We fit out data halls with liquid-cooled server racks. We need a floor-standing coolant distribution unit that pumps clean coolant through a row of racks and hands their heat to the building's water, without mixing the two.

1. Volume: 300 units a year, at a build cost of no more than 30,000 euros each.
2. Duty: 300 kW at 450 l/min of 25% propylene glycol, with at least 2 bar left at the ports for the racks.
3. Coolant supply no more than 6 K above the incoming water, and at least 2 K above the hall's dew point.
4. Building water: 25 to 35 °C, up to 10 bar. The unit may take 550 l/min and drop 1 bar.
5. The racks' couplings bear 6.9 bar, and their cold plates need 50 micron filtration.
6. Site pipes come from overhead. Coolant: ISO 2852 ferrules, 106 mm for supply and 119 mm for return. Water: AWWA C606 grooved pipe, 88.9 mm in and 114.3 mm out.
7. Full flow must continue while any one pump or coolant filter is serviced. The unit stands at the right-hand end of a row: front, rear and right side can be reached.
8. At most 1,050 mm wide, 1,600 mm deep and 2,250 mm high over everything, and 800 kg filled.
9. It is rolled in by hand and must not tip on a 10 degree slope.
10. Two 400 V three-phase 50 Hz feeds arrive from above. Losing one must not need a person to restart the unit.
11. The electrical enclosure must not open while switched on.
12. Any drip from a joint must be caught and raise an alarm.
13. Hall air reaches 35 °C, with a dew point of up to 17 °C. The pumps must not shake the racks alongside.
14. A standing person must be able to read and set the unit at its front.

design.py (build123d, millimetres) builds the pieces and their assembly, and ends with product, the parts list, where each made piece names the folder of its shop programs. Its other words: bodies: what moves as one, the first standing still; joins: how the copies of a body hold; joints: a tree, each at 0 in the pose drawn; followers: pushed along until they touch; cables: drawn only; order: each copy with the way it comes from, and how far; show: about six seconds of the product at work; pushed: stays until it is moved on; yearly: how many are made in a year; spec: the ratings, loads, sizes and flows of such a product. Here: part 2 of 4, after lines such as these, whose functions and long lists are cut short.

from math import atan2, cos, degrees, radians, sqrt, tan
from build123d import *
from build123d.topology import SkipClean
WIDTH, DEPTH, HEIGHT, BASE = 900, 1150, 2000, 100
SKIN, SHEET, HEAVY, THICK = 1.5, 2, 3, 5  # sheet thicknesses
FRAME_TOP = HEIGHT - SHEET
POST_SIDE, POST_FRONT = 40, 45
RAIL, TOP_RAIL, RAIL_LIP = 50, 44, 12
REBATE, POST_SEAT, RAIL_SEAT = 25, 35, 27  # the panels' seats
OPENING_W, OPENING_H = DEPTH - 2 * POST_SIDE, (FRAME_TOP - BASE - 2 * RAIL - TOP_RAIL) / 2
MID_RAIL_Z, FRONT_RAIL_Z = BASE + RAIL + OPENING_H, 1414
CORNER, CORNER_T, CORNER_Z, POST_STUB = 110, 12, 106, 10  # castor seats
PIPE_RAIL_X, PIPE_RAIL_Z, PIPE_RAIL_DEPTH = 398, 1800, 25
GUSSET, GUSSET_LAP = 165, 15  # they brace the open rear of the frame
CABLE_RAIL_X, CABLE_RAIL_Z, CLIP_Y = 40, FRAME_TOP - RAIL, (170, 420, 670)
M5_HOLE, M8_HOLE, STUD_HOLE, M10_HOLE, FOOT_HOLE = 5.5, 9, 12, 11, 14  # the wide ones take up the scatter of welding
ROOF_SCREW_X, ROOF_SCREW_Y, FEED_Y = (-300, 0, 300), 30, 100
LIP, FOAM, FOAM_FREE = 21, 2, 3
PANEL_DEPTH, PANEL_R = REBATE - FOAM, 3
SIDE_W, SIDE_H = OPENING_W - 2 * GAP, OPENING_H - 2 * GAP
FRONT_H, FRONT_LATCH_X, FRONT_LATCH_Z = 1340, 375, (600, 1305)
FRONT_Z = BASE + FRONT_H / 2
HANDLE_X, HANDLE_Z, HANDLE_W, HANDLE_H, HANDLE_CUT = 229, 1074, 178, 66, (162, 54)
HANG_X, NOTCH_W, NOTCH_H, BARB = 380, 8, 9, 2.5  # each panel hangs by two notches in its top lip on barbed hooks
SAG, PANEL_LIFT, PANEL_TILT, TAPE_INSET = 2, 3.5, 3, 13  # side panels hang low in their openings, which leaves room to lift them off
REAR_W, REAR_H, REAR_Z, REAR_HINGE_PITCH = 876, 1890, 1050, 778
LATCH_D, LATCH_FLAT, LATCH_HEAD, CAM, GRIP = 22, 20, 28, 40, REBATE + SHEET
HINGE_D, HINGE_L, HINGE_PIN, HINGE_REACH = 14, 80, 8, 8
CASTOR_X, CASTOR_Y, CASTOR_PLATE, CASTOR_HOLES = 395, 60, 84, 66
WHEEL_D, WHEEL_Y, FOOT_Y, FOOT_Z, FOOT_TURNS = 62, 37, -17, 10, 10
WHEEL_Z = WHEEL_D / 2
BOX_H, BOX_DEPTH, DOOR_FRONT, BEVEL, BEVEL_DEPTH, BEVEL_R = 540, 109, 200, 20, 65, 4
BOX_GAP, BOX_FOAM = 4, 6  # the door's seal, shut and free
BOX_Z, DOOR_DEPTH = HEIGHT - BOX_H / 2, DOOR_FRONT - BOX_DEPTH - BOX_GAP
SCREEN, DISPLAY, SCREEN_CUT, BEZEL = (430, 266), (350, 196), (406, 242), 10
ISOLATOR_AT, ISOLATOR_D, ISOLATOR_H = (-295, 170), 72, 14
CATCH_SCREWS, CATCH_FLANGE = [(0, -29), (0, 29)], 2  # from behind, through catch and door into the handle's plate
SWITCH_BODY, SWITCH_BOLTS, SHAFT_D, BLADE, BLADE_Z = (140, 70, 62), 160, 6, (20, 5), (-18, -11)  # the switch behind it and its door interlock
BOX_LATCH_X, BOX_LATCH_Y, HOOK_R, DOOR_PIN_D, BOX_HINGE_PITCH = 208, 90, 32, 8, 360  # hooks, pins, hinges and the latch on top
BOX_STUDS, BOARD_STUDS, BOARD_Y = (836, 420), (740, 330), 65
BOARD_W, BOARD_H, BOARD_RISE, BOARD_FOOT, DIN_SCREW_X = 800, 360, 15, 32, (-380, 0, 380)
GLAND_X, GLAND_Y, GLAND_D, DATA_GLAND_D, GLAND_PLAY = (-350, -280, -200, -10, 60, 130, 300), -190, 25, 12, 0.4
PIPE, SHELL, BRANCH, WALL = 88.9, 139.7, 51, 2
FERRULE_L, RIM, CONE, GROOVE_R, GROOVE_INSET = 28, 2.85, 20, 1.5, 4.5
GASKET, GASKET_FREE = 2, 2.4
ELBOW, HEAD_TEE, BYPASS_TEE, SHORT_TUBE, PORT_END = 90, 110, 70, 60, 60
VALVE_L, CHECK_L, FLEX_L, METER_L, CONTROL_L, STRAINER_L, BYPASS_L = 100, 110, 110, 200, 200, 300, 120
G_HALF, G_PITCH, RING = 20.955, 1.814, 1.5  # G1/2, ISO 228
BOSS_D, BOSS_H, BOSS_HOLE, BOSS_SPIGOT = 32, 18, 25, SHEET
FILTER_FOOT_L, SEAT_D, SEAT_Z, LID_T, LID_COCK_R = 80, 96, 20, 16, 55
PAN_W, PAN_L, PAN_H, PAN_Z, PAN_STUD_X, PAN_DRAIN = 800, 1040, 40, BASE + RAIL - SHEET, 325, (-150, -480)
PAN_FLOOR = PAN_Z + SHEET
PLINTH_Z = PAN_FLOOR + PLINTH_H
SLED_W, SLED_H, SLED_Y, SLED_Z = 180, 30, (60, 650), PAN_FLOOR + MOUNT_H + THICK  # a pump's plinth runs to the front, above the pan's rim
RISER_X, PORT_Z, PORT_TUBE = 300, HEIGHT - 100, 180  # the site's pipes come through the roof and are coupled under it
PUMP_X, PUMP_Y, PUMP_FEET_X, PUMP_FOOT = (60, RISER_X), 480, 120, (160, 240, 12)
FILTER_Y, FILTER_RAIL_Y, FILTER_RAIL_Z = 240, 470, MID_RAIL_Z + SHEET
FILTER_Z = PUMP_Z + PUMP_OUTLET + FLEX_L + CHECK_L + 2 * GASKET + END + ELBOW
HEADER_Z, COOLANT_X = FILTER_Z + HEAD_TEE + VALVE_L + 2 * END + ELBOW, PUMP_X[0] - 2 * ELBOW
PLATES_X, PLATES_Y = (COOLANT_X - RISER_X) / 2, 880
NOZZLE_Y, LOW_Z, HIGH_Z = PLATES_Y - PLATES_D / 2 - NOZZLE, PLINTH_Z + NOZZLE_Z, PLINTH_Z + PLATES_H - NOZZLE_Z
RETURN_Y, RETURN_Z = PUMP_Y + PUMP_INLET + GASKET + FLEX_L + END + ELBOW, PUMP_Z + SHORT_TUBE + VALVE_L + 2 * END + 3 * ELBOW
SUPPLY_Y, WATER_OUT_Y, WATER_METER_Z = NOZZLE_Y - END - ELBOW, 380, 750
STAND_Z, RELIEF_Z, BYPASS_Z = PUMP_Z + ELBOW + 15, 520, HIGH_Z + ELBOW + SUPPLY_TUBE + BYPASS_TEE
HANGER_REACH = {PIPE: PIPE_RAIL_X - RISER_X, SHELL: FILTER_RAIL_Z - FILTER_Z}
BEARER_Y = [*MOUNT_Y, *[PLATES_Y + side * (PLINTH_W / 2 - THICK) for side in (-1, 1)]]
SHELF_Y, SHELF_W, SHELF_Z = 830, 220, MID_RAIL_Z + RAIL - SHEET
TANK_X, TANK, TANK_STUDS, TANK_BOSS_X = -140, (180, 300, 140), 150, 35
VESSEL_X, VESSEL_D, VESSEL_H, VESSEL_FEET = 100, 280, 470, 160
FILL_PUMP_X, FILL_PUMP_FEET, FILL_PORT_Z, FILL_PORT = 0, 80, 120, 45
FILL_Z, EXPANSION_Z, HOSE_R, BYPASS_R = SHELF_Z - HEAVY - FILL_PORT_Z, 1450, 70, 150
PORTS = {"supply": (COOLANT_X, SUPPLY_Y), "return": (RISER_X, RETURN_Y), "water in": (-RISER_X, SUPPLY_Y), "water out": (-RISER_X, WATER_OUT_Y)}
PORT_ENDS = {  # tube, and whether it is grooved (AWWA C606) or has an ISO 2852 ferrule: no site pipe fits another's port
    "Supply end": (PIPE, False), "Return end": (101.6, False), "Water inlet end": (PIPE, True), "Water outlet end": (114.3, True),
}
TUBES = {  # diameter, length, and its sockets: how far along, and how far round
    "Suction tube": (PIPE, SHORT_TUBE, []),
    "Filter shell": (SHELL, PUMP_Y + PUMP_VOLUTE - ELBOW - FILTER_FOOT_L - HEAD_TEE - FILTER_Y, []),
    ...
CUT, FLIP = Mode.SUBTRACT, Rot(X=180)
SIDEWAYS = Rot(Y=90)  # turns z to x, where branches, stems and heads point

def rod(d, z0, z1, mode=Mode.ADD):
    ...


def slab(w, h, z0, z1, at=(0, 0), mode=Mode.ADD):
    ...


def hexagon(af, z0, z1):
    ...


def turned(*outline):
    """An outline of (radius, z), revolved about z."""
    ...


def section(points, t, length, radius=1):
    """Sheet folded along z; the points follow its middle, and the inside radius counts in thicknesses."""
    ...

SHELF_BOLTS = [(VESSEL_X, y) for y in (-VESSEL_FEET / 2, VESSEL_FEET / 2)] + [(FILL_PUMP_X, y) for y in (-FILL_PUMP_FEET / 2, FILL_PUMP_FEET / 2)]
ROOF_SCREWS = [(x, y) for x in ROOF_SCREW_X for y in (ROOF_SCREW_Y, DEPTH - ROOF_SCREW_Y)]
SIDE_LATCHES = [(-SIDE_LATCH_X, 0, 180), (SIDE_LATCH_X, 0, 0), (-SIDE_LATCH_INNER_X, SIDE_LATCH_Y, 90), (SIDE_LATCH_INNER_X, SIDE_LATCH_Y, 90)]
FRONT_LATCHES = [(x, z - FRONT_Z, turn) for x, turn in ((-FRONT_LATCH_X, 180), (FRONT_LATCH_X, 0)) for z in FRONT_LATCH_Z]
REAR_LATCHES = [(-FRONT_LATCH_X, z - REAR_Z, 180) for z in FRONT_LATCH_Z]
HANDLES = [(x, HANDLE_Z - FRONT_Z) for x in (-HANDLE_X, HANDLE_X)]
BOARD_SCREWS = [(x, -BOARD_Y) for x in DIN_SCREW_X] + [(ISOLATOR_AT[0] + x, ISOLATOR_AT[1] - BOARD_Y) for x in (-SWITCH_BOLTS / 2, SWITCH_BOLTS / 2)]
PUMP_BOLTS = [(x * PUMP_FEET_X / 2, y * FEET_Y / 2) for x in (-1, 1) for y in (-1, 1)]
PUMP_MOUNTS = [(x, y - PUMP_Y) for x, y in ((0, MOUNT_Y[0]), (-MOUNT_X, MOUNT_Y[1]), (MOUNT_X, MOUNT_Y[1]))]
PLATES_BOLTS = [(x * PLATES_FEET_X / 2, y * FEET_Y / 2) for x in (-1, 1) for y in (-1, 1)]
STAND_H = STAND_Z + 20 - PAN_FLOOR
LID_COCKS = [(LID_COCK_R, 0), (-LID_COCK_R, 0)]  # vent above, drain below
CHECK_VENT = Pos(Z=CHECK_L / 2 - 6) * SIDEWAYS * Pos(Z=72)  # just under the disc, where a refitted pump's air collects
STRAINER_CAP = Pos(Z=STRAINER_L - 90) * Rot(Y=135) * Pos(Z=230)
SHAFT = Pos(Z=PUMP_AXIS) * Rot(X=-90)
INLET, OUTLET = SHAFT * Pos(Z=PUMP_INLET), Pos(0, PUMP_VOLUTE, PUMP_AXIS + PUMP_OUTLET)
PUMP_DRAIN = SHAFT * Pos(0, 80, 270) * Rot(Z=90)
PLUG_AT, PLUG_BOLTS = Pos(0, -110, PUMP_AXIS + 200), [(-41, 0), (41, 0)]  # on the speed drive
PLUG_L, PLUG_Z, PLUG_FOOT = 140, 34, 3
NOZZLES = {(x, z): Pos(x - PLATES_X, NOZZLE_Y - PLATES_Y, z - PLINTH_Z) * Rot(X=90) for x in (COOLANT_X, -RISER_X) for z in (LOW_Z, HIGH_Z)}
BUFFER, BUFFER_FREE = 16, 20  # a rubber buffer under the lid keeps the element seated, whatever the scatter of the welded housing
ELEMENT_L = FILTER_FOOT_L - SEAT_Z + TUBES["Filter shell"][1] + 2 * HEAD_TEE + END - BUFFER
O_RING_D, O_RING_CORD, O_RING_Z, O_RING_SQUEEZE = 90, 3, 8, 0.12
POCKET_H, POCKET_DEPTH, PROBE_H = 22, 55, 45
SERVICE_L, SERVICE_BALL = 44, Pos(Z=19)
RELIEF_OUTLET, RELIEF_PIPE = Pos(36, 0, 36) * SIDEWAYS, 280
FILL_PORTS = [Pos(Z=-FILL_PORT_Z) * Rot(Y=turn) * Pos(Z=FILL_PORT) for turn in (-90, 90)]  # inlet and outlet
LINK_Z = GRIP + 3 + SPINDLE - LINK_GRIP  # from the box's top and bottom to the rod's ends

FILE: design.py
def make_handle():
    w, h = HANDLE_CUT
    with BuildPart() as handle:
        with BuildSketch():
            RectangleRounded(HANDLE_W, HANDLE_H, 3)
        extrude(amount=2.5)
        slab(w - 0.4, h - 0.4, -32, 0)
        with BuildSketch(Plane.XZ):  # barbs behind the sheet
            for side in (-1, 1):
                Polygon(*[(side * x, z) for x, z in ((w / 2 - 1, -SKIN), (w / 2 + 0.8, -SKIN), (w / 2 - 1, -10))][::side], align=None)
        extrude(amount=12, both=True)
        slab(w - 6, h - 6, -30, 2.5, mode=CUT)
        with BuildSketch():  # a finger ledge along either side
            with PolarLocations(h / 2 - 7, 2, 90):
                Trapezoid(122, 10, 35, rotation=90)
        extrude(amount=2.5)
    return handle.part


def make_box_seal():
    with BuildPart() as seal:
        slab(WIDTH - 8, BOX_H - 8, 0, BOX_FOAM)
        slab(WIDTH - 2 * LIP, BOX_H - 2 * LIP, 0, BOX_FOAM, mode=CUT)
    return seal.part

def make_seal():
    """Foam tape for a panel's lip, between the hooks. It stops rattle; the cabinet is vented, not sealed."""
    with BuildPart() as seal:
        slab(2 * HANG_X - 40, 16, 0, FOAM_FREE)
    return seal.part


def make_hinge_half(pin):
    # Its welding rib points to +x, and the lower half carries the pin. The brass ring between the halves is left out
    end = -HINGE_L / 2 if pin else HINGE_L / 2
    with BuildPart() as half:
        rod(HINGE_D, 0, end)
        fillet(half.edges().filter_by(GeomType.CIRCLE).sort_by(lambda e: abs(e.center().Z))[-1], 4)
        slab(HINGE_REACH, 5, end * 0.02, end * 0.9, (HINGE_REACH / 2, 0))
        if pin:
            rod(HINGE_PIN, 0, 28)
        else:
            rod(HINGE_PIN + 0.2, 0, 30, CUT)
    return half.part


CASTOR_TOP = CORNER_Z - 6  # under its plate


def make_castor_plate():
    with BuildPart() as plate:
        with BuildSketch(Plane.XY.offset(CASTOR_TOP)):
            RectangleRounded(CASTOR_PLATE, CASTOR_PLATE, 6)
            with GridLocations(CASTOR_HOLES, CASTOR_HOLES, 2, 2):
                Circle(4.4, mode=CUT)
        extrude(amount=CORNER_Z - CASTOR_TOP)
        rod(72, 84, CASTOR_TOP)  # swivel race
        rod(16, 74, 84)
    return plate.part


def make_castor_body():
    with BuildPart() as body:
        for z, d, y in ((12, 66, -10), (20, 78, -10), (38, 78, -10), (66, 68, -4), (84, 70, 0)):
            with BuildSketch(Plane.XY.offset(z)), Locations((0, y)):
                Circle(d / 2)
        loft(ruled=True)
        with BuildSketch(Plane.YZ):  # cheeks for the wheel
            Polygon((0, 14), (WHEEL_Y, WHEEL_Z - 15), (WHEEL_Y + 14, WHEEL_Z + 5), (24, 84), (0, 84), align=None)
            with Locations((WHEEL_Y, WHEEL_Z)):
                Circle(15)
        extrude(amount=25, both=True)
        with Locations(Pos(0, WHEEL_Y, WHEEL_Z) * SIDEWAYS):
            rod(26, -29, 29)
            rod(12, -32, 32)
            rod(WHEEL_D + 6, -16, 16, CUT)
            rod(10, -16, 16)
        slab(52, 70, 40, 66, (0, FOOT_Y - 10), CUT)  # window for the thumbwheel
        rod(16.1, 74, 84, CUT)
        with Locations((0, FOOT_Y)):
            rod(46, 0, 22, CUT)
            rod(12, 0, 40, CUT)
    return body.part


def make_castor_wheel():
    with BuildPart() as wheel:
        rod(WHEEL_D, -15, 15)
        fillet(wheel.edges().filter_by(GeomType.CIRCLE), 4)
        rod(10.1, -15, 15, CUT)
    return wheel.part


def make_castor_foot():
    with BuildPart() as foot:
        add(turned((0, FOOT_Z), (20, FOOT_Z), (22, 12), (22, 20), (6, 22), (6, 58), (0, 58)))
        rod(34, 58, 66)  # thumbwheel
        with PolarLocations(18, 8):
            rod(9, 58, 66)
    return foot.part


def make_screen_case():
    with BuildPart() as case:
        with BuildSketch():
            RectangleRounded(*SCREEN, 4)
        extrude(amount=BEZEL)
        slab(SCREEN_CUT[0] - 1, SCREEN_CUT[1] - 1, -45, 0)
        slab(SCREEN[0] - 8, SCREEN[1] - 8, BEZEL - 2, BEZEL, mode=CUT)
    return case.part


def make_screen_glass():
    with BuildPart() as glass:
        slab(SCREEN[0] - 8, SCREEN[1] - 8, BEZEL - 2, BEZEL)
        slab(*DISPLAY, 0, BEZEL, mode=CUT)
    return glass.part


def make_display():
    with BuildPart() as display:
        slab(*DISPLAY, BEZEL - 2, BEZEL)
    return display.part


def make_screen_clamp():
    with BuildPart() as clamp:
        slab(20, 13, -24, -12, (0, 6.5))
        with Locations((0, 7)):
            rod(4, -32, -SKIN)
    return clamp.part


def make_isolator_plate():
    with BuildPart() as plate:
        rod(LATCH_D, -SKIN, 0)
        Box(LATCH_FLAT, LATCH_FLAT, 2 * SKIN, mode=Mode.INTERSECT)  # the flats take the switch's torque
        rod(ISOLATOR_D, 0, ISOLATOR_H)
        fillet(plate.edges().group_by(Axis.Z)[-1], 2.5)
        rod(10.1, -SKIN, ISOLATOR_H, CUT)
        with Locations(*CATCH_SCREWS):
            rod(5, 0, 9, CUT)  # brass inserts, drawn in one with the plate
    return plate.part


def make_isolator_handle():
    with BuildPart() as handle:
        with BuildSketch(Plane.XY.offset(ISOLATOR_H)):
            Polygon((-34, -5), (28, -18), (28, 18), (-34, 5), align=None)
            Circle(ISOLATOR_D / 2 - 4, mode=Mode.INTERSECT)
        extrude(amount=9)
        with BuildSketch(Plane.XY.offset(ISOLATOR_H + 9)):
            with Locations((-6, 0)):
                SlotOverall(52, 11)
        extrude(amount=19, taper=3)
        rod(10, -SKIN - 0.5, ISOLATOR_H)
        rod(19, BLADE_Z[0] + 1, -SKIN - 0.5)
        slab(20, BLADE[1] + 1, BLADE_Z[0], BLADE_Z[1] + 6, mode=CUT)  # drives the shaft's blade, and lets the door's seal give
    return handle.part


def make_isolator_catch():
    """A cup behind the door, whose slot passes the shaft's blade only with the switch off."""
    floor = BLADE_Z[0] - 1
    with BuildPart() as catch:
        rod(44, floor - 5, -SKIN)
        rod(ISOLATOR_D, -SKIN - CATCH_FLANGE, -SKIN)
        rod(38, floor, -SKIN, CUT)
        with Locations(*CATCH_SCREWS):
            Hole(M5_HOLE / 2)
        with BuildSketch(Plane.YZ):  # the slot opens outward as a funnel
            Polygon(*[(side * y, z) for side in (1, -1) for y, z in ((6.5, floor - 5), (3.5, floor - 2), (3.5, floor))[::side]], align=None)
        extrude(amount=18, both=True, mode=CUT)
    return catch.part


SWITCH_DEPTH = DOOR_FRONT - SKIN - BOARD_RISE  # from the door's face to the mounting plate


def make_isolator_shaft():
    # It slides in the switch to suit the box's depth; the set screw that then holds it is left out
    with BuildPart() as shaft:
        slab(*BLADE, *BLADE_Z)
        chamfer(shaft.edges().group_by(Axis.Z)[-1], 1.5)
        rod(SHAFT_D, 35 - SWITCH_DEPTH, BLADE_Z[0])
    return shaft.part


def make_isolator():
    w, h, depth = SWITCH_BODY
    with BuildPart() as switch:
        slab(SWITCH_BOLTS + 16, 30, 0, 2)
        slab(w, h, 0, depth - 12)
        slab(w, 45, depth - 12, depth)
        rod(SHAFT_D + 0.1, 10, depth, CUT)
        with GridLocations(SWITCH_BOLTS, 0, 2, 1):
            Hole(M5_HOLE / 2)
    return switch.part


DIN_H, DIN_L = 7.5, 790


def make_din_rail():
    """EN 60715, 35 x 7.5."""
    with BuildPart() as rail:
        add(section([(-17.5, DIN_H - 0.5), (-13, DIN_H - 0.5), (-13, 0.5), (13, 0.5), (13, DIN_H - 0.5), (17.5, DIN_H - 0.5)], 1, DIN_L, 0.5), rotation=(90, 90, 0))
        with Locations(*[(x, 0) for x in DIN_SCREW_X]):
            Hole(M5_HOLE / 2)
    return rail.part


def make_module(w, h, depth):
    """A device that clips on the rail, whose face is z = 0."""
    with BuildPart() as module:
        slab(w, h, -4, depth - 18)
        slab(w, 45, depth - 18, depth)
        slab(w, 35.2, -1, 0, mode=CUT)
        slab(w, 33.8, -4, -1, mode=CUT)
    return module.part


def make_gland(d, af, high, thread, cable):
    with BuildPart() as gland:
        rod(d, -thread, 0)
        hexagon(af, 0, 7)
        add(turned((0, 7), (af / 2 - 1, 7), (af / 2 - 1, high - 6), (af / 3, high), (0, high)))
        rod(cable, -thread, high, CUT)
    return gland.part


def make_nut(d, af, high, flange=0):
    with BuildPart() as nut:
        hexagon(af, 0, high)
        if flange:
            rod(flange, 0, 1.5)
        rod(d, 0, high, CUT)
    return nut.part


def make_bolt(d, length, af, head, flange):
    with BuildPart() as bolt:
        hexagon(af, 0, head)
        rod(flange, 0, 1.2)
        rod(d, -length, 0)
    return bolt.part


def make_stud(d, length, flange=None, seat=1):
    r = (flange or d + 1) / 2
    return turned((0, 0), (r, 0), (r, seat), (d / 2, seat), (d / 2, length - 1), (d / 2 - 0.7, length), (0, length))


EARTH_SEAT, LUG_T, LUG_MOUTH = 2, 2, Pos(20.75, 0, 3.4) * SIDEWAYS


def make_lug():
    with BuildPart() as lug:
        rod(12.5, 0, LUG_T)
        slab(14, 12.5, 0, LUG_T, (7, 0))
        rod(8.4, 0, LUG_T, CUT)
        with Locations(LUG_MOUTH * Pos(X=-0.1)):
            rod(6.8, -9, 0)
    return lug.part


CLIP_LEGS, CLIP_LOOP = 1.6, Pos(-17, 0, 10.4)


def make_cable_clip():
    with BuildPart() as clip:
        slab(24, 12, 0, CLIP_LEGS, (-6, 0))
        Hole(2.65)
        with Locations(CLIP_LOOP * Rot(X=90)):
            rod(20.6, -7.2, 7.2)
            rod(16, -7.2, 7.2, CUT)
    return clip.part


# ---------------------------------------------------------------- where the pieces go, in the order of assembly
UP, RIGHT, BACK = Vector(0, 0, 1), Vector(1, 0, 0), Vector(0, 1, 0)
DOWN, LEFT, FRONT = -UP, -RIGHT, -BACK
PLACES, BODIES, JOINS, JOINTS, ORDER, LUGS = {}, {"frame": []}, [], [], [], {}


def frame(origin, z=UP, x=RIGHT):
    return Plane(origin, x, z).location


def axis(at):
    return Plane(at).z_dir


def aim(at, x):
    return frame(at.position, axis(at), x)


def put(piece, *places):
    """Places copies of a piece and gives their names."""
    known = PLACES.setdefault(piece, [])
    known += places
    return [f"{piece}-{k + 1}" for k in range(len(known) - len(places), len(known))]


def step(copies, *path, into=ORDER, **more):
    into.append({"put": copies, **({"path": path} if path else {}), **more})
    return copies


def group(name, steps, *path, **more):
    ORDER.append({"group": name, "steps": steps})
    step(["@" + name], *path, **more)
    return [copy for one in steps for copy in one["put"]]


def join(copies, others, how):
    JOINS.extend([copy, other, how] for copy in copies for other in others)


def joint(name, on, copies, at, kind="hinge", **more):
    BODIES[name] = copies
    JOINTS.append({"name": name, "type": kind, "on": on, "moves": name, "at": at.position, "axis": axis(at), **more})
    return name


def weld_on(piece, base, places, steps):
    """Studs and pins are stud welded, nuts projection welded, and bosses TIG welded all round."""
    copies = step(put(piece, *places), axis(places[0]) * 50, into=steps)
    join([base], copies, "weld")
    return copies


def earth_point(name, base, at, steps, body="frame"):
    """A stud that is masked from the paint, with the lug of one earth lead under its nut."""
    # Lug and nut go on after painting, with their lead; here they follow the stud at once
    weld_on("Earth stud", base, [at], steps)
    step(put("Earth lug", at * Pos(Z=EARTH_SEAT)), axis(at) * 50, into=steps)
    step(put("Flange nut", at * Pos(Z=EARTH_SEAT + LUG_T)), axis(at) * 50, into=steps)
    LUGS[name] = body, (at * Pos(Z=EARTH_SEAT) * LUG_MOUTH).position, Plane(at).x_dir


# Panels and doors
FRONT_AT = frame((0, -REBATE, FRONT_Z), BACK, LEFT)
REAR_AT = frame((0, DEPTH + REBATE, REAR_Z), FRONT, RIGHT)
SIDES_AT = {(side, up): frame((side * WIDTH / 2, DEPTH / 2, MID_RAIL_Z + RAIL / 2 + up * (RAIL + OPENING_H) / 2 - SAG), LEFT * side, BACK * side * up) for side in (1, -1) for up in (-1, 1)}
SIDE_NAMES = {(side, up): f"{'upper' if up > 0 else 'lower'} {'right' if side > 0 else 'left'} panel" for side, up in SIDES_AT}
BOX_AT, DOOR_AT = frame((0, 0, BOX_Z), FRONT, RIGHT), frame((0, -DOOR_FRONT, BOX_Z), BACK, LEFT)
REAR_HINGES = [Pos(REAR_W / 2 + HINGE_REACH, DEPTH + HINGE_REACH, REAR_Z + k * REAR_HINGE_PITCH) for k in (-1, 0, 1)]
NOOK = 2 * SKIN + BOX_GAP / 2  # the box's hinges lie in the groove between its rim and the door's
NOOK_X = sqrt((HINGE_REACH + 2 * SKIN) ** 2 - NOOK**2)
NOOK_TURN = degrees(atan2(NOOK, NOOK_X))

BOX_HINGES = [Pos(2 * SKIN - WIDTH / 2 - NOOK_X, -BOX_DEPTH - BOX_GAP / 2, BOX_Z + k * BOX_HINGE_PITCH / 2) for k in (-1, 1)]


def panel_hooks(rail, at, h, steps):
    out, root = -axis(at), (at * Pos(Z=REBATE)).position + UP * (h / 2 - LIP + NOTCH_H)
    places = [frame(root + out.cross(UP) * x, out.cross(UP), out) for x in (-HANG_X, HANG_X)]
    join([rail], step(put("Panel hook", *places), out * 50, into=steps), "weld")


# The frame is MIG welded in a jig.
steps, side_rails, posts, cross_rails = [], {}, {}, {}
bearers = put("Bearer", *[frame((0, y, PAN_Z), RIGHT, BACK) for y in BEARER_Y])
shelf = put("Shelf", SHELF_AT := Pos(0, SHELF_Y, SHELF_Z))
shelf += put("Filter rail", frame((0, FILTER_RAIL_Y, FILTER_RAIL_Z), RIGHT, FRONT))
cable_rail = put("Cable rail", frame((CABLE_RAIL_X, DEPTH / 2, CABLE_RAIL_Z + SHEET), BACK))
step(bearers + shelf + cable_rail, into=steps)

for side in (1, -1):
    for piece, z in (("Base rail", BASE), ("Mid rail", MID_RAIL_Z), ("Top rail", FRAME_TOP - TOP_RAIL)):
        side_rails.setdefault(side, []).extend(put(piece, frame((side * WIDTH / 2, DEPTH / 2, z), BACK * side, LEFT * side)))
    step(side_rails[side], RIGHT * side * 60, into=steps)
    join(bearers, side_rails[side][:1], "weld")
    join(shelf, side_rails[side][1:2], "weld")
for y, inward in ((0, 1), (DEPTH, -1)):
    plates = []
    for side in (1, -1):
        corner = [frame((side * WIDTH / 2, y, z), DOWN * side * inward, LEFT * side) for z in (CORNER_Z + CORNER_T / 2, (BASE + FRAME_TOP) / 2)]
        plates += step(put("Corner plate", corner[0]), FRONT * inward * 120, into=steps)
        posts[side, y] = step(put("Post", corner[1]), FRONT * inward * 120, into=steps)
        join(posts[side, y], side_rails[side] + plates[-1:], "weld")
        join(plates[-1:], side_rails[side][:1], "weld")
    heights = [BASE, FRAME_TOP - RAIL] + [FRONT_RAIL_Z] * (y == 0)
    cross_rails[y] = step(put("Cross rail", *[frame((0, y, z), RIGHT * inward, BACK * inward) for z in heights]), FRONT * inward * 60, into=steps)
    join(cross_rails[y], posts[1, y] + posts[-1, y], "weld")
    join(cross_rails[y][:1], plates, "weld")
    join(cross_rails[y][1:2], cable_rail, "weld")
    weld_on("Weld nut M5", cross_rails[y][1], [Pos(x, y + inward * ROOF_SCREW_Y, FRAME_TOP - SHEET) * FLIP for x in ROOF_SCREW_X], steps)
for side in (1, -1):
    at = frame((side * PIPE_RAIL_X, DEPTH / 2, PIPE_RAIL_Z), FRONT * side, UP)
    join(step(put("Pipe rail", at), LEFT * side * 60, FRONT * 1200, into=steps), posts[side, 0] + posts[side, DEPTH], "weld")
    for up, rail in ((-1, side_rails[side][1]), (1, side_rails[side][2])):
        panel_hooks(rail, SIDES_AT[side, up], SIDE_H, steps)
    weld_on("Weld stud", posts[side, 0][0], [BOX_AT * Pos(side * BOX_STUDS[0] / 2, k * BOX_STUDS[1] / 2) for k in (-1, 1)], steps)
    for up, z, rail in zip((1, -1), (BASE + RAIL, FRAME_TOP - RAIL), cross_rails[DEPTH]):
        at = frame((side * (WIDTH / 2 - POST_FRONT + GUSSET_LAP), DEPTH - SHEET - THICK / 2, z), BACK * side * up, LEFT * side)
        join(step(put("Gusset", at), LEFT * side * 30 + UP * up * 30, BACK * 40, into=steps), posts[side, DEPTH] + [rail], "weld")
join(step(put("Pipe bridge", frame((0, SUPPLY_Y - HANGER_REACH[PIPE], PIPE_RAIL_Z), RIGHT, DOWN)), DOWN * 80, into=steps), ["Pipe rail-1", "Pipe rail-2"], "weld")
panel_hooks(cross_rails[0][2], FRONT_AT, FRONT_H, steps)
join(step(put("Hinge lower half", *[at * Rot(Z=-90) for at in REAR_HINGES]), BACK * 40, into=steps), posts[1, DEPTH], "weld")
for (side, up), at in SIDES_AT.items():
    earth_point("to " + SIDE_NAMES[side, up], side_rails[side][1], at * Pos(15, (OPENING_H + RAIL) / 2, SHEET), steps)
for name, rail, x, z in (("frame", 2, -260, FRONT_RAIL_Z), ("to pan", 2, -120, FRONT_RAIL_Z), ("to front panel", 2, 180, FRONT_RAIL_Z), ("to roof", 1, 160, FRAME_TOP - RAIL)):
    earth_point(name, cross_rails[0][rail], frame((x, SHEET, z + RAIL / 2), BACK), steps)
earth_point("to rear door", "Pipe rail-1", frame((PIPE_RAIL_X, DEPTH - 250, PIPE_RAIL_Z), LEFT, DOWN), steps)
group("frame", steps)
CLIPS = [frame((CABLE_RAIL_X, y, CABLE_RAIL_Z + SHEET), DOWN) for y in CLIP_Y]
step(put("Cable clip", *CLIPS), DOWN * 30)
step(put("Bolt M5", *[at * Pos(Z=CLIP_LEGS) for at in CLIPS]), DOWN * 40)
step(put("Nut M5", *[at * Pos(Z=-SHEET) * FLIP for at in CLIPS]), UP * 40)

# Castors: the wheels trail toward the middle. Six turns of a thumbwheel bring the foot to the floor, and four more level the cabinet.
for k, (side, y, turn) in enumerate([(side, y, turn) for y, turn in ((CASTOR_Y, 0), (DEPTH - CASTOR_Y, 180)) for side in (-1, 1)], 1):
    at = Pos(side * CASTOR_X, y) * Rot(Z=turn)
    axle, foot = at * Pos(0, WHEEL_Y, WHEEL_Z) * SIDEWAYS, at * Pos(Y=FOOT_Y)
    unit = step(put("Castor plate", at) + put("Castor body", at) + put("Castor wheel", axle) + put("Castor foot", foot), DOWN * 110)
    joint(f"castor {k}", "frame", unit[1:2], at)
    joint(f"wheel {k}", f"castor {k}", unit[2:3], axle)
    joint(f"foot {k}", f"castor {k}", unit[3:], foot, "screw", pitch=1.75, range=[-360 * FOOT_TURNS, 0])
    for x in (-1, 1):
        bolts = [Pos(side * CASTOR_X + x * CASTOR_HOLES / 2, y + along * CASTOR_HOLES / 2, CASTOR_TOP) * FLIP for along in (-1, 1)]
        step(put("Bolt M8", *bolts), DOWN * 17, RIGHT * x * 40, DOWN * 100)

# The drain pan is TIG welded, and bolted down by studs so that no bolt goes through it. Its earth lead bonds exchanger and pipes too.
steps, PAN_AT, PLATES_AT = [], Pos(0, DEPTH / 2, PAN_Z), Pos(PLATES_X, PLATES_Y, PLINTH_Z)
PUMPS_AT, STANDS = [Pos(x, PUMP_Y, SLED_Z) for x in PUMP_X], [(COOLANT_X, FILTER_Y), (RISER_X, RETURN_Y)]
MOUNTS = [[at * Pos(*spot, PAN_FLOOR - SLED_Z) for spot in PUMP_MOUNTS] for at in PUMPS_AT]
plinth = step(put("Exchanger plinth", PLATES_AT), into=steps)
weld_on("Weld nut M10", plinth[0], [PLATES_AT * Pos(*hole, -THICK) * FLIP for hole in PLATES_BOLTS], steps)
pan = step(put("Drain pan", PAN_AT), DOWN * 80, into=steps)
stands = step(put("Pipe stand", *[frame((x - HANGER_REACH[PIPE], y, PAN_FLOOR + STAND_H / 2), UP, FRONT) for x, y in STANDS]), UP * 60, into=steps)
join(plinth + stands, pan, "weld")
for piece, y, out in (("Front lip", DEPTH - PAN_L, FRONT), ("Rear lip", DEPTH + PAN_L, BACK)):
    join(step(put(piece, frame((0, y / 2, PAN_Z + PAN_H), out.cross(UP), out)), out * 60, into=steps), pan, "weld")
pan_studs = [Pos(x, y, PAN_Z) * FLIP for x in (-PAN_STUD_X, PAN_STUD_X) for y in (BEARER_Y[0], BEARER_Y[-1])]
for places in (pan_studs, *MOUNTS):
    weld_on("Weld stud", pan[0], places, steps)
weld_on("Boss", pan[0], [PAN_BOSS := PAN_AT * Pos(*PAN_DRAIN) * FLIP], steps)
earth_point("pan", stands[0], aim(PLACES["Pipe stand"][0] * Pos(40, -24) * SIDEWAYS, UP), steps)
group("pan", steps, UP * 25, FRONT * 1150)
step(put("Flange nut", *[at * Pos(Z=HEAVY) for at in pan_studs]), DOWN * 160)
for k, (at, mounts) in enumerate(zip(PUMPS_AT, MOUNTS), 1):
    for mount in mounts:
        step(put("Mount base", mount) + put("Mount rubber", mount) + put("Mount top", mount), UP * 60)
    steps = []
    plinth = step(put("Pump plinth", at), into=steps)
    weld_on("Weld nut M10", plinth[0], [at * Pos(*hole, -THICK) * FLIP for hole in PUMP_BOLTS], steps)
    group(f"pump plinth {k}", steps, UP * 50, FRONT * 700)
    step(put("Flange nut", *[at * Pos(*spot) for spot in PUMP_MOUNTS]), UP * 40)

# Pipework
OPEN_FACES, SEATS = {}, {}
TEES = {"Tee": ELBOW, "Filter head": HEAD_TEE, "Bypass tee": BYPASS_TEE}
WELD_FITTINGS = {"Elbow": Pos(ELBOW, 0, ELBOW) * SIDEWAYS, "Filter foot": Pos(Z=FILTER_FOOT_L), **dict.fromkeys(PORT_ENDS, Pos(Z=PORT_END)), **{tee: Pos(Z=2 * reach) for tee, reach in TEES.items()}}
UNITS = {"Butterfly valve": VALVE_L, "Check valve": CHECK_L, "Flexible connector": FLEX_L, "Flow meter": METER_L, "Strainer": STRAINER_L, "Control valve": CONTROL_L, "Bypass valve": BYPASS_L}


def couple(copies, faces, *path, kind="Pipe", away=(), **more):
    """Puts a unit or spool in the line, with a gasket and a clamp wherever one of its faces meets an open one."""
    met = []
    for copy, face in faces:
        at = face * Pos(Z=GASKET / 2)
        key = tuple(round(v) for v in at.position)
        if key in OPEN_FACES:
            other, seat = OPEN_FACES.pop(key)
            step(put(kind + " gasket", seat), axis(seat) * 10, *path)
            met.append((copy, other, seat))
        else:
            OPEN_FACES[key] = copy, at
    step(copies, *path, **more)
    for copy, other, seat in met:  # both halves come from the left or from above; the far one is hooked on and swung round the pipe
        side = max(Plane(seat).y_dir, -Plane(seat).y_dir, key=(LEFT + UP).dot)
        far = step(put(kind + " clamp", aim(seat, -side)), side * 66, *away, turn={"at": seat.position, "axis": axis(seat), "angle": 180})
        join(far + step(put(kind + " clamp", aim(seat, side)), side * 66, *away), [copy, other], "clamp")


def lay(at, last, parts, steps, faces):
    """Orbital-welds parts end to end; a vector aims the next bend, branch or boss, and a list is the branch of a tee."""
    for part in parts:
        if isinstance(part, Vector):
            at = aim(at, part)
        elif isinstance(part, list):
            reach = TEES[last.rpartition("-")[0]]
            lay(at * Pos(reach, 0, -reach) * SIDEWAYS, last, part, steps, faces)
        else:
            ferrule = "errule" in part
            end = at * (WELD_FITTINGS.get(part) or Pos(Z=FERRULE_L if ferrule else TUBES[part][1]))
            place = end * FLIP if ferrule and last else at
            copy = step(put(part, place), *[axis(at) * 30] * bool(last), into=steps)[0]
            if ferrule:
                faces.append((copy, place * FLIP))
            if last:
                join([copy], [last], "weld")
            for z, turn in TUBES[part][2] if part in TUBES else []:
                boss = at * Rot(Z=turn) * Pos(PIPE / 2, 0, z) * SIDEWAYS
                weld_on("Weld socket", copy, [boss], steps)
                SEATS.setdefault(part, []).append(boss * Pos(Z=BOSS_H))
            at, last = end, copy


def spool(name, face, parts, *path, **more):
    """A spool is tacked in place, which takes up the units' scatter, welded aside and clamped to an open face. Gives its own faces."""
    steps, faces = [], []
    lay(face * Pos(Z=GASKET), None, parts, steps, faces)
    ORDER.append({"group": name, "steps": steps})
    couple(["@" + name], faces, *path, **more)
    return [face for copy, face in faces]


def unit(piece, face, toward, *path, name=None, lever=0, kind="Pipe"):
    """Clamps a valve or meter to an open face, with its stem or head toward one side. Gives its other face."""
    at = aim(face * Pos(Z=GASKET), toward)
    copies, end, stem = put(piece, at), at * Pos(Z=UNITS[piece]), at * Pos(Z=UNITS[piece] / 2)
    if name:
        moving = put("Valve disc" if piece == "Butterfly valve" else "Control ball", stem * Rot(X=lever))
        copies += moving + (put("Actuator", stem * SIDEWAYS) if piece == "Control valve" else [])
        joint(name, "frame", moving, stem * SIDEWAYS, range=[0, 90], holds_by=[moving[0], copies[-1] if piece == "Control valve" else copies[0]])
    couple(copies, [(copies[0], at * FLIP), (copies[0], end)], *path, kind=kind)
    return end


def port(face, toward, end):
    spool(end.lower(), face, ["Ferrule", toward, "Port tube", end], UP * 420)


# Each pump has a leg of its own, with check valve and filter between two valves, so that either is serviced while the other runs.
# Shut off and drained, a pump is freed by two clamps and four bolts, and slides to the front; the element pulls straight out above it.
# All joints of a leg lie before or behind the speed drives, and none above them.
inlets, outlets, lids = [], [], []
for k, at in enumerate(PUMPS_AT, 1):
    pump = put("Pump casing", at) + put("Pump motor", at) + put("Pump rotor", at * SHAFT)
    couple(pump, [(pump[0], at * INLET), (pump[0], at * OUTLET)], FRONT * 850)
    joint(f"pump {k}", "frame", pump[2:], at * SHAFT)
    for side in (-1, 1):
        step(put("Bolt M10", *[at * Pos(*hole, PUMP_FOOT[2]) for hole in PUMP_BOLTS if hole[0] * side > 0]), UP * 31, RIGHT * side * 30, FRONT * 620)
    face = unit("Flexible connector", at * OUTLET, FRONT, UP * 100, FRONT * 800)
    face = unit("Check valve", face, BACK, UP * 10, FRONT * 800)
    _, face, mouth = spool(f"filter {k}", face, ["Ferrule", FRONT, "Elbow", "Filter foot", "Filter shell", UP, "Filter head", ["Ferrule"], "Filter ferrule"], UP * 10, FRONT * 780)
    steps, seat = [], aim(mouth, UP) * Pos(Z=GASKET)
    step(put("Filter element", element := seat * Pos(Z=-ELEMENT_L - BUFFER)), into=steps)
    step(put("Filter O-ring", element * Pos(Z=O_RING_Z)), BACK * 20, into=steps)
    group(f"element {k}", steps, FRONT * 620)
    steps = []
    lid = step(put("Filter lid", seat), into=steps)
    join(step(put("Lid buffer", seat * FLIP), BACK * 20, into=steps), lid, "glue")
    ORDER.append({"group": f"lid {k}", "steps": steps})
    couple([f"@lid {k}"], [(lid[0], seat * FLIP)], FRONT * 150, kind="Lid")
    lids += [seat * Pos(*spot, LID_T) * Rot(Z=180) for spot in LID_COCKS]
    outlets.append(unit("Butterfly valve", face, FRONT, UP * 10, FRONT * 350, name=f"delivery valve {k}"))
    face = unit("Flexible connector", at * INLET, UP, BACK * 380)
    face = spool(f"suction {k}", face, ["Ferrule", UP, "Elbow", "Suction tube", "Ferrule"], BACK * 280, away=[UP * 170])[-1]
    inlets.append(unit("Butterfly valve", face, BACK, UP * 10, BACK * 220, name=f"suction valve {k}", lever=180))
spool("discharge", outlets[1], ["Ferrule", LEFT, "Elbow", UP, "Header tube", DOWN, "Tee", ["Ferrule"], "Elbow", FRONT, "Discharge tube", BACK, "Elbow", DOWN, "Exchanger inlet tube", "Ferrule"], UP * 110, FRONT * 780)
exchanger, nozzles = put("Exchanger", PLATES_AT), {key: PLATES_AT * at for key, at in NOZZLES.items()}
couple(exchanger, [(exchanger[0], at) for at in nozzles.values()], BACK * 10, UP * 100, BACK * 500, away=[UP * 160])
step(put("Bolt M10", *[PLATES_AT * Pos(*hole, PUMP_FOOT[2]) for hole in PLATES_BOLTS]), UP * 110, BACK * 400)
_, _, bypass, face = spool("return", inlets[1], ["Ferrule", LEFT, "Tee", [DOWN, "Header tube", "Elbow", "Ferrule"], FRONT, "Return tube", "Bypass tee", ["Bypass ferrule"], "Return riser", "Ferrule"], UP * 10, BACK * 250)
port(face, LEFT, "Return end")
bypass = unit("Bypass valve", bypass, UP, FRONT * 10, RIGHT * 250, kind="Bypass")
_, branch, face = spool("supply", nozzles[COOLANT_X, HIGH_Z], ["Ferrule", UP, "Elbow", "Supply tube", RIGHT, "Bypass tee", ["Bypass ferrule"], "Supply tube", "Ferrule"], FRONT * 10, UP * 1250)
port(unit("Flow meter", face, RIGHT, UP * 10, RIGHT * 650), RIGHT, "Supply end")
HOSES = {"Bypass hose": ([at * Pos(Z=GASKET) for at in (branch, bypass)], [(RISER_X, SUPPLY_Y, BYPASS_Z)])}
hose = put("Bypass hose", Location())
couple(hose, [(hose[0], at * FLIP) for at in HOSES["Bypass hose"][0]], kind="Bypass", in_place="threaded")  # it is bent into place

# Water comes down through its shut-off valve and strainer, and goes up through its meter, ahead of the control valve's jet.
face = spool("water in", nozzles[-RISER_X, HIGH_Z], ["Ferrule", UP, "Elbow", "Water inlet tube", "Ferrule"], FRONT * 10, UP * 1250)[-1]
face = unit("Strainer", face, BACK, UP * 10, LEFT * 250)
port(unit("Butterfly valve", face, LEFT, UP * 10, LEFT * 250, name="water inlet valve"), BACK, "Water inlet end")
face = spool("water out", nozzles[-RISER_X, LOW_Z], ["Ferrule", DOWN, "Water outlet tube", UP, "Elbow", FRONT, "Water riser", "Ferrule"], FRONT * 10, LEFT * 39, FRONT * 750)[-1]
face = unit("Flow meter", face, FRONT, UP * 10, FRONT * 500)
face = spool("metering", face, ["Ferrule", "Metering tube", "Ferrule"], UP * 1050)[-1]
port(unit("Control valve", face, FRONT, UP * 10, LEFT * 250, name="control valve"), FRONT, "Water outlet end")

hangers = [(frame((*PORTS[name], PIPE_RAIL_Z), UP, way), f"Port tube-{k}") for k, (name, way) in enumerate((("return", RIGHT), ("supply", FRONT), ("water in", LEFT), ("water out", LEFT)), 1)]
hangers += [(frame((*spot, STAND_Z), UP, LEFT), tube) for spot, tube in zip(STANDS, ("Discharge tube-1", "Suction tube-2"))]
hangers += [(frame((x, FILTER_RAIL_Y, FILTER_Z), FRONT, UP), f"Filter shell-{k}") for k, x in enumerate(PUMP_X, 1)]
for at, tube in hangers:
    piece, d = ("Filter hanger", SHELL) if "Filter" in tube else ("Pipe hanger", PIPE)
    bolt = at * SIDEWAYS * Pos(Z=HANGER_REACH[d] + HEAVY)
    away = [FRONT * 100] * (at.position.Y > PLATES_Y)  # past a rear post
    saddle = step(put(piece + " saddle", at), axis(at) * 45, axis(bolt) * (290 if d == SHELL else 60), *away)
    step(put("Bolt M8", bolt), axis(bolt) * (100 if d == SHELL else 60))
    join(saddle + step(put(piece + " strap", at * Rot(Z=180)), axis(bolt) * -55, *away), [tube], "clamp")

# Pressure keeping, on the shelf
steps, TANK_AT = [], SHELF_AT * Pos(X=TANK_X)
TANK_TOP = TANK_AT * Pos(Z=2 * TANK[2]) * FLIP
lower = step(put("Tank half", TANK_AT), into=steps)
tank_studs = [TANK_AT * Pos(X=x) * FLIP for x in (-TANK_STUDS / 2, TANK_STUDS / 2)]
tank_bosses = [[at * Pos(X=x) * FLIP for x in (-TANK_BOSS_X, TANK_BOSS_X)] for at in (TANK_AT, TANK_TOP)]
(tank_outlet, tank_drain), (tank_filler, tank_level) = [[at * Pos(Z=BOSS_H) for at in pair] for pair in tank_bosses]
upper = step(put("Tank half", TANK_TOP), UP * 30, into=steps)
join(lower, upper, "weld")
weld_on("Weld stud", lower[0], tank_studs, steps)

for half, pair in zip(lower + upper, tank_bosses):
    weld_on("Boss", half, pair, steps)
group("tank", steps, UP * 30, BACK * 460)
step(put("Flange nut", *[at * Pos(Z=HEAVY) for at in tank_studs]), DOWN * 70, BACK * 350)
VESSEL_AT, FILL_AT = SHELF_AT * Pos(X=VESSEL_X), SHELF_AT * Pos(FILL_PUMP_X, 0, -HEAVY)
step(put("Fill pump", FILL_AT), DOWN * 50, RIGHT * 60, BACK * 400)
step(put("Bolt M8", *[SHELF_AT * Pos(*hole) for hole in SHELF_BOLTS[2:]]), UP * 30, BACK * 400)
step(put("Flange nut", *[SHELF_AT * Pos(*hole, -HEAVY - 4) * FLIP for hole in SHELF_BOLTS[2:]]), DOWN * 15, RIGHT * 70, DOWN * 60)
step(put("Expansion vessel", VESSEL_AT), UP * 10, BACK * 480)
step(put("Bolt M8", *[SHELF_AT * Pos(*hole, 4) for hole in SHELF_BOLTS[:2]]), UP * 20, RIGHT * 80)
step(put("Flange nut", *[SHELF_AT * Pos(*hole, -HEAVY) * FLIP for hole in SHELF_BOLTS[:2]]), DOWN * 80)


def ringed(seat, *away):
    step(put("Sealing ring", seat), axis(seat) * (18 if away else 30), *away)
    return seat * Pos(Z=RING)

def valved(name, seat, toward):
    """A service valve, behind which a sensor or hose is changed while the loop runs. Gives its own seat."""
    at = aim(ringed(seat), toward)
    body, ball = step(put("Service valve", at) + put("Service ball", at * SERVICE_BALL), axis(at) * 50)
    joint(name + " valve", "frame", [ball], at * SERVICE_BALL * Rot(Y=-90), range=[0, 90], holds_by=[ball, body])
    return at * Pos(Z=SERVICE_L)


# Each loop's relief valve sits on the exchanger's side of all shut-off valves, and blows into the pan, whose open stub takes the site's drain hose.
pressures = [valved(f"sensor {k}", seat, axis(seat).cross(UP)) for k, seat in enumerate([*SEATS["Port tube"][1::2], SEATS["Discharge tube"][1]], 1)]
low_points = [aim(seat, FRONT) for seat in SEATS["Exchanger inlet tube"] + SEATS["Water outlet tube"]] + [aim(SEATS["Header tube"][1], BACK)]
leg_cocks = lids + [at * PUMP_DRAIN for at in PUMPS_AT] + [at * CHECK_VENT for at in PLACES["Check valve"]]
for piece, seats in {
    "Pressure sensor": pressures,
    "Probe pocket": SEATS["Port tube"][::2],
    "Air vent": SEATS["Header tube"][:1],
    "Drain cock": [*low_points, *leg_cocks, PLACES["Strainer"][0] * STRAINER_CAP],
    "Relief valve": [aim(SEATS["Discharge tube"][0], DOWN)],
    "Water relief valve": [aim(SEATS["Water riser"][0], DOWN)],
    "Filler cap": [tank_filler],
    "Drain plug": [tank_drain],
    "Drain stub": [aim(PAN_BOSS * Pos(Z=BOSS_H), BACK)],
}.items():
    for seat in seats:
        in_pan = PAN_FLOOR < seat.position.Z < LOW_Z - PIPE / 2 and seat.position.X < 0
        away = [RIGHT * (PLATES_X - seat.position.X), UP * 220] if in_pan else [axis(seat) * 50] * (piece in ("Probe pocket", "Drain plug"))
        step(put(piece, ringed(seat, *away)), axis(seat) * 18, *away)
for at in PLACES["Probe pocket"]:
    step(put("Temperature probe", at * Pos(Z=POCKET_H)), axis(at) * 80)
step(put("Level switch", ringed(tank_level)), UP * 260)
for at in PLACES["Relief valve"] + PLACES["Water relief valve"]:
    step(put("Relief pipe", ringed(at * RELIEF_OUTLET)), DOWN * 15, LEFT * 45, UP * 60)
for piece, (seats, corners) in {
    "Expansion hose": ((VESSEL_AT * Pos(Z=VESSEL_H), valved("vessel", *SEATS["Return riser"], LEFT)), [(VESSEL_X, SHELF_Y, 1655), (RISER_X, SHELF_Y, 1655), (RISER_X, SHELF_Y, EXPANSION_Z)]),
    "Tank hose": ((tank_outlet, FILL_AT * FILL_PORTS[0]), [(TANK_X - TANK_BOSS_X, SHELF_Y, FILL_Z)]),
    "Fill hose": ((FILL_AT * FILL_PORTS[1], valved("fill", *SEATS["Return tube"], LEFT)), [(RISER_X, SHELF_Y, FILL_Z)]),
}.items():
    HOSES[piece] = [ringed(seat) for seat in seats], corners
    step(put(piece, Location()), in_place="threaded")  # it is bent into place and its swivel nipples are screwed in
LEAK_AT, DEW_AT = Pos(-340, 90, PAN_FLOOR), Pos(-360, 25, FRONT_RAIL_Z + RAIL)
join(step(put("Leak sensor", LEAK_AT), UP * 60, FRONT * 130), pan, "glue")
join(step(put("Dew point sensor", DEW_AT), FRONT * 60), cross_rails[0][2:], "glue")
for at in PUMPS_AT:  # a pump is isolated by its own plug, while the other runs
    step(put("Pump plug", at * PLUG_AT), UP * 10, FRONT * 600)
    step(put("Bolt M5", *[at * PLUG_AT * Pos(*spot, PLUG_FOOT) for spot in PLUG_BOLTS]), UP * 20, FRONT * 600)


def glands(places, sheet, steps, gland="Cable gland", nut="Gland nut"):
    step(put(gland, *places), axis(places[0]) * 30, into=steps)
    step(put(nut, *[at * Pos(Z=-sheet) * FLIP for at in places]), axis(places[0]) * -30, into=steps)


def latch_housings(places, steps):
    housings = step(put("Latch housing", *places), axis(places[0]) * 40, into=steps)
    step(put("Latch nut", *places), axis(places[0]) * -40, into=steps)
    return housings


def latch_cams(name, on, piece, places, housings):
    """Gives the joint values at which the cams are open."""
    # A cam goes on with its housing and stands open while its panel is hung; here it follows from inside, shut
    cams = [step(put(piece, at), axis(at) * (-62 if abs(axis(at).X) > 0.5 else -80), Plane(at).x_dir * (-200 if name == "front panel" else -30))[0] for at in places]
    return {joint(f"{name} latch {k}", on, [cam], at * FLIP, range=[0, 90], holds_by=[cam, housing]): 90 for k, (at, cam, housing) in enumerate(zip(places, cams, housings), 1)}


def seal_strips(sheet, at, depth, steps):
    places = [at * Rot(Z=turn) * Pos(0, SKIN - BOX_H / 2, depth) for turn in (0, 180)]
    join(step(put("Seal strip", *places), axis(at) * 20, into=steps), sheet, "weld")


# Electrical box
steps, inside = [], BOX_AT * Pos(Z=SKIN)
box = step(put("Box", BOX_AT), into=steps)
BOARD_AT = inside * Pos(Y=BOARD_Y)
DIN_AT, board_studs = inside * Pos(Z=BOARD_RISE), [BOARD_AT * at for at in GridLocations(*BOARD_STUDS, 2, 2)]
SCREEN_AT = frame((0, -DOOR_FRONT, BOX_Z), FRONT, RIGHT)
SWITCH_AT, SWITCH_BASE = SCREEN_AT * Pos(*ISOLATOR_AT), DIN_AT * Pos(*ISOLATOR_AT)
seal_strips(box, BOX_AT, BOX_DEPTH, steps)
join(step(put("Hinge lower half", *[at * Rot(Z=NOOK_TURN) for at in BOX_HINGES]), LEFT * 30, into=steps), box, "weld")
earth_point("box", box[0], inside * Pos(-130, -140), steps)
weld_on("Weld stud", box[0], board_studs, steps)
BOX_LATCHES = [frame((x, -BOX_LATCH_Y, BOX_Z - BOX_H / 2), DOWN, FRONT) for x in (-BOX_LATCH_X, BOX_LATCH_X)]
TOP_LATCH = BOX_LATCHES[1] * Pos(Z=-BOX_H) * FLIP
board, screws = [], [BOARD_AT * Pos(*spot, BOARD_RISE) for spot in BOARD_SCREWS]
step(put("Mounting plate", BOARD_AT), into=board)
din = step(put("DIN rail", DIN_AT), FRONT * 30, into=board)
switch = step(put("Isolator", SWITCH_BASE) + put("Isolator shaft", SWITCH_AT), FRONT * 30, into=board)
step(put("Bolt M5", *[at * Pos(Z=foot) for at, foot in zip(screws, (1, 1, 1, 2, 2))]), FRONT * 80, into=board)
step(put("Nut M5", *[at * Pos(Z=-SKIN) * FLIP for at in screws]), BACK * 30, into=board)
ORDER.append({"group": "board", "steps": board})
step(["@board"], FRONT * 20, DOWN * 20, FRONT * 110, into=steps)
step(put("Flange nut", *[at * Pos(Z=SKIN) for at in board_studs]), FRONT * 130, into=steps)
MODULES = {"Feed breaker": (72, 85, 70), "Transfer switch": (144, 95, 70), "Terminals": (62, 55, 45), "Pump breaker": (54, 85, 70), "Control breaker": (18, 85, 70), "Power supply": (48, 110, 85), "Controller": (180, 110, 60)}
x = 15 - DIN_L / 2
for piece in ("Feed breaker", "Feed breaker", "Transfer switch", "Terminals", "Pump breaker", "Pump breaker", "Control breaker", "Power supply", "Controller"):
    x = BOX_LATCH_X + 7 if piece == "Controller" else x  # beside the latch's rod
    join(step(put(piece, DIN_AT * Pos(x + MODULES[piece][0] / 2, 0, DIN_H)), FRONT * 130, into=steps), din, "snap")
    x += MODULES[piece][0] + 5
housings = latch_housings(BOX_LATCHES, steps)
top_housing = latch_housings([TOP_LATCH], steps)
glands([BOX_AT * Pos(x, GLAND_Y) * FLIP for x in GLAND_X], SKIN, steps)
join(step(put("Box seal", BOX_AT * Pos(Z=BOX_DEPTH)), FRONT * 20, into=steps), box, "glue")
group("box", steps, FRONT * 40)
step(put("Flange nut", *[inside * at for at in GridLocations(*BOX_STUDS, 2, 2)]), FRONT * 130)
BOX_OPEN = latch_cams("box", "frame", "Hook cam", BOX_LATCHES, housings)
# A rod lets the right-hand latch turn the one on top, which is out of reach
linked = step(put("Upper hook", TOP_LATCH), DOWN * 80, BACK * 30) + step(put("Link rod", BOX_LATCHES[1] * FLIP * Pos(Z=LINK_Z)), FRONT * 60)
joint("box latch 3", "frame", linked, BOX_LATCHES[1] * FLIP, range=[0, 90], holds_by=linked[:1] + top_housing)

steps = []
door = step(put("Box door", DOOR_AT), into=steps)
join(step(put("Hinge upper half", *[at * Rot(Z=-NOOK_TURN) for at in BOX_HINGES]), LEFT * 30, into=steps), door, "weld")
weld_on("Door pin", door[0], [at * Pos(HOOK_R, 0, -SKIN) * FLIP for at in BOX_LATCHES], steps)
weld_on("Door pin", door[0], [TOP_LATCH * Pos(HOOK_R, 0, -SKIN) * FLIP], steps)
seal_strips(door, DOOR_AT, DOOR_DEPTH, steps)
earth_point("box door", door[0], DOOR_AT * Pos(330, -140, SKIN), steps, "box door")
step(put("Screen case", SCREEN_AT) + put("Screen glass", SCREEN_AT) + put("Display", SCREEN_AT), FRONT * 60, into=steps)
step(put("Screen clamp", *[SCREEN_AT * Rot(Z=turn) * Pos(x, SCREEN_CUT[1] / 2 - 0.5) for turn in (0, 180) for x in (-150, 150)]), BACK * 100, into=steps)
knob = step(put("Isolator plate", SWITCH_AT) + put("Isolator handle", SWITCH_AT), FRONT * 40, into=steps)
step(put("Isolator catch", SWITCH_AT), BACK * 100, into=steps)
step(put("Bolt M5", *[SWITCH_AT * Pos(*spot, -SKIN - CATCH_FLANGE) * FLIP for spot in CATCH_SCREWS]), BACK * 100, into=steps)
# The door is hung while it stands open; here it is hung shut, with hooks and shaft pushed out of its way
copies = group("box door", steps, UP * 32, FRONT * 60, aside={"Hook cam-1": UP * 40, "Hook cam-2": UP * 40, switch[1]: BACK * 20})
joint("box door", "frame", [copy for copy in copies if copy != knob[1]], BOX_HINGES[0] * FLIP, range=[0, 195], after=BOX_OPEN)
joint("isolator", "box door", knob[1:], SWITCH_AT * FLIP, range=[0, 90], holds_by=knob[::-1])
joint("isolator shaft", "frame", switch[1:], SWITCH_AT * FLIP, range=[0, 90], holds_by=switch[::-1])


OPENED = {}


def fit_panel(name, piece, at, h, spots, earth):
    """A panel with its earth stud, foam and latches; the rear door hangs on hinges, the others on hooks:
    unlatched, they stay there until they are lifted over the barbs, the foot swinging out a little, and drawn away."""
    steps, inward = [], axis(at)
    sheet = step(put(piece, at), into=steps)
    if piece == "Rear door":
        join(step(put("Hinge upper half", *[hinge * Rot(Z=180) for hinge in REAR_HINGES]), RIGHT * 30, into=steps), sheet, "weld")
    earth_point(name, sheet[0], aim(at * Pos(*earth, SKIN), DOWN), steps, name)
    if piece == "Front panel":
        join(step(put("Handle", *[at * Pos(*spot) * FLIP for spot in HANDLES]), inward * -50, into=steps), sheet, "snap")
    join(step(put("Panel seal", *[at * Pos(0, side * (h / 2 - TAPE_INSET), PANEL_DEPTH) for side in (-1, 1)]), inward * 20, into=steps), sheet, "glue")
    places = [at * Pos(x, y) * Rot(Z=turn) * FLIP for x, y, turn in spots]
    housings = latch_housings(places, steps)
    copies = group(name, steps, UP * (32 if piece == "Rear door" else PANEL_LIFT), inward * -60)
    opened = latch_cams(name, name, "Latch cam", places, housings)
    if piece == "Rear door":
        joint(name, "frame", copies, REAR_HINGES[0] * FLIP, range=[0, 190], after=opened)
    else:
        pivot = (at * Pos(Z=PANEL_DEPTH + PANEL_LIFT / tan(radians(PANEL_TILT)))).position + UP * (h / 2 - LIP + NOTCH_H)
        moves = {"about": UP.cross(inward), "range": {"turn": [0, PANEL_TILT], "slide": [0, 400]}, "after": opened | {name + ".turn": PANEL_TILT}}
        joint(name, "frame", copies, frame(pivot, -inward, UP), "turn-slide", comes_out=True, **moves)
    OPENED[name] = opened


for (side, up), at in SIDES_AT.items():
    fit_panel(SIDE_NAMES[side, up], "Side panel", at, SIDE_H, SIDE_LATCHES, (25, 150))

fit_panel("front panel", "Front panel", FRONT_AT, FRONT_H, FRONT_LATCHES, (-280, 440))
fit_panel("rear door", "Rear door", REAR_AT, REAR_H, REAR_LATCHES, (340, 700))

steps = []
roof = step(put("Roof", Pos(Z=FRAME_TOP)), into=steps)
earth_point("roof", roof[0], frame((160, 160, FRAME_TOP), DOWN), steps)
entries = [Pos(x, FEED_Y, FRAME_TOP) * FLIP for x in GLAND_X[:3]]
glands(entries[:2], SHEET, steps)
glands(entries[2:], SHEET, steps, "Data gland", "Data gland nut")
group("roof", steps, UP * 50)

step(put("Bolt M5", *[Pos(*at, HEIGHT) for at in ROOF_SCREWS]), UP * 30)


# ---------------------------------------------------------------- wiring
def terminal(piece, end, x=0, copy=0):
    """A screw terminal on top (1) of a device on the rail, or under it (-1)."""
    return "frame", (PLACES[piece][copy] * Pos(x, end * MODULES[piece][1] / 2, 16)).position, UP * end


def tip(at, z, body="frame"):
    return body, (at * Pos(Z=z)).position, axis(at)


def via(x, y, z, toward, body="frame"):
    return body, Vector(x, y, z), toward


def in_bundle(core, count, r):
    return Vector() if core is None else Vector(r, 0).rotate(Axis.Y, 360 * core / count)


def through_gland(k, core=None):
    """Out of the box; thin cables share a gland's six-hole insert."""
    return [via(*Vector(GLAND_X[k], y, BOX_Z + GLAND_Y) + in_bundle(core, 6, 4.5), BACK) for y in (-12, 32)]


def from_roof(k):
    x = GLAND_X[k]
    return [via(x, FEED_Y, HEIGHT + 10, DOWN), via(x, FEED_Y, 1620, DOWN), *[(body, at, FRONT) for body, at, _ in through_gland(k)[::-1]]]


def overhead(core, clips):
    """Up to the cable rail, and along it through so many clips."""
    loops = [(at * CLIP_LOOP).position + in_bundle(core, 9, 6) for at in CLIPS[:clips]]
    return [via(loops[0].X, 100, z, UP) for z in (1630, 1850)] + [via(*at, BACK) for at in loops]


def over_hinge(x, z0, z1):
    """Along the door's hinges, so that opening twists it."""
    way = UP if z1 > z0 else DOWN
    return [via(x, -80, z0, way), via(x, -150, z1, way, "box door")]


def cable(d, start, *between, end, finish="black rubber"):
    return {"d": d, "finish": finish, "through": [start, *between, (*end[:2], -end[2])]}
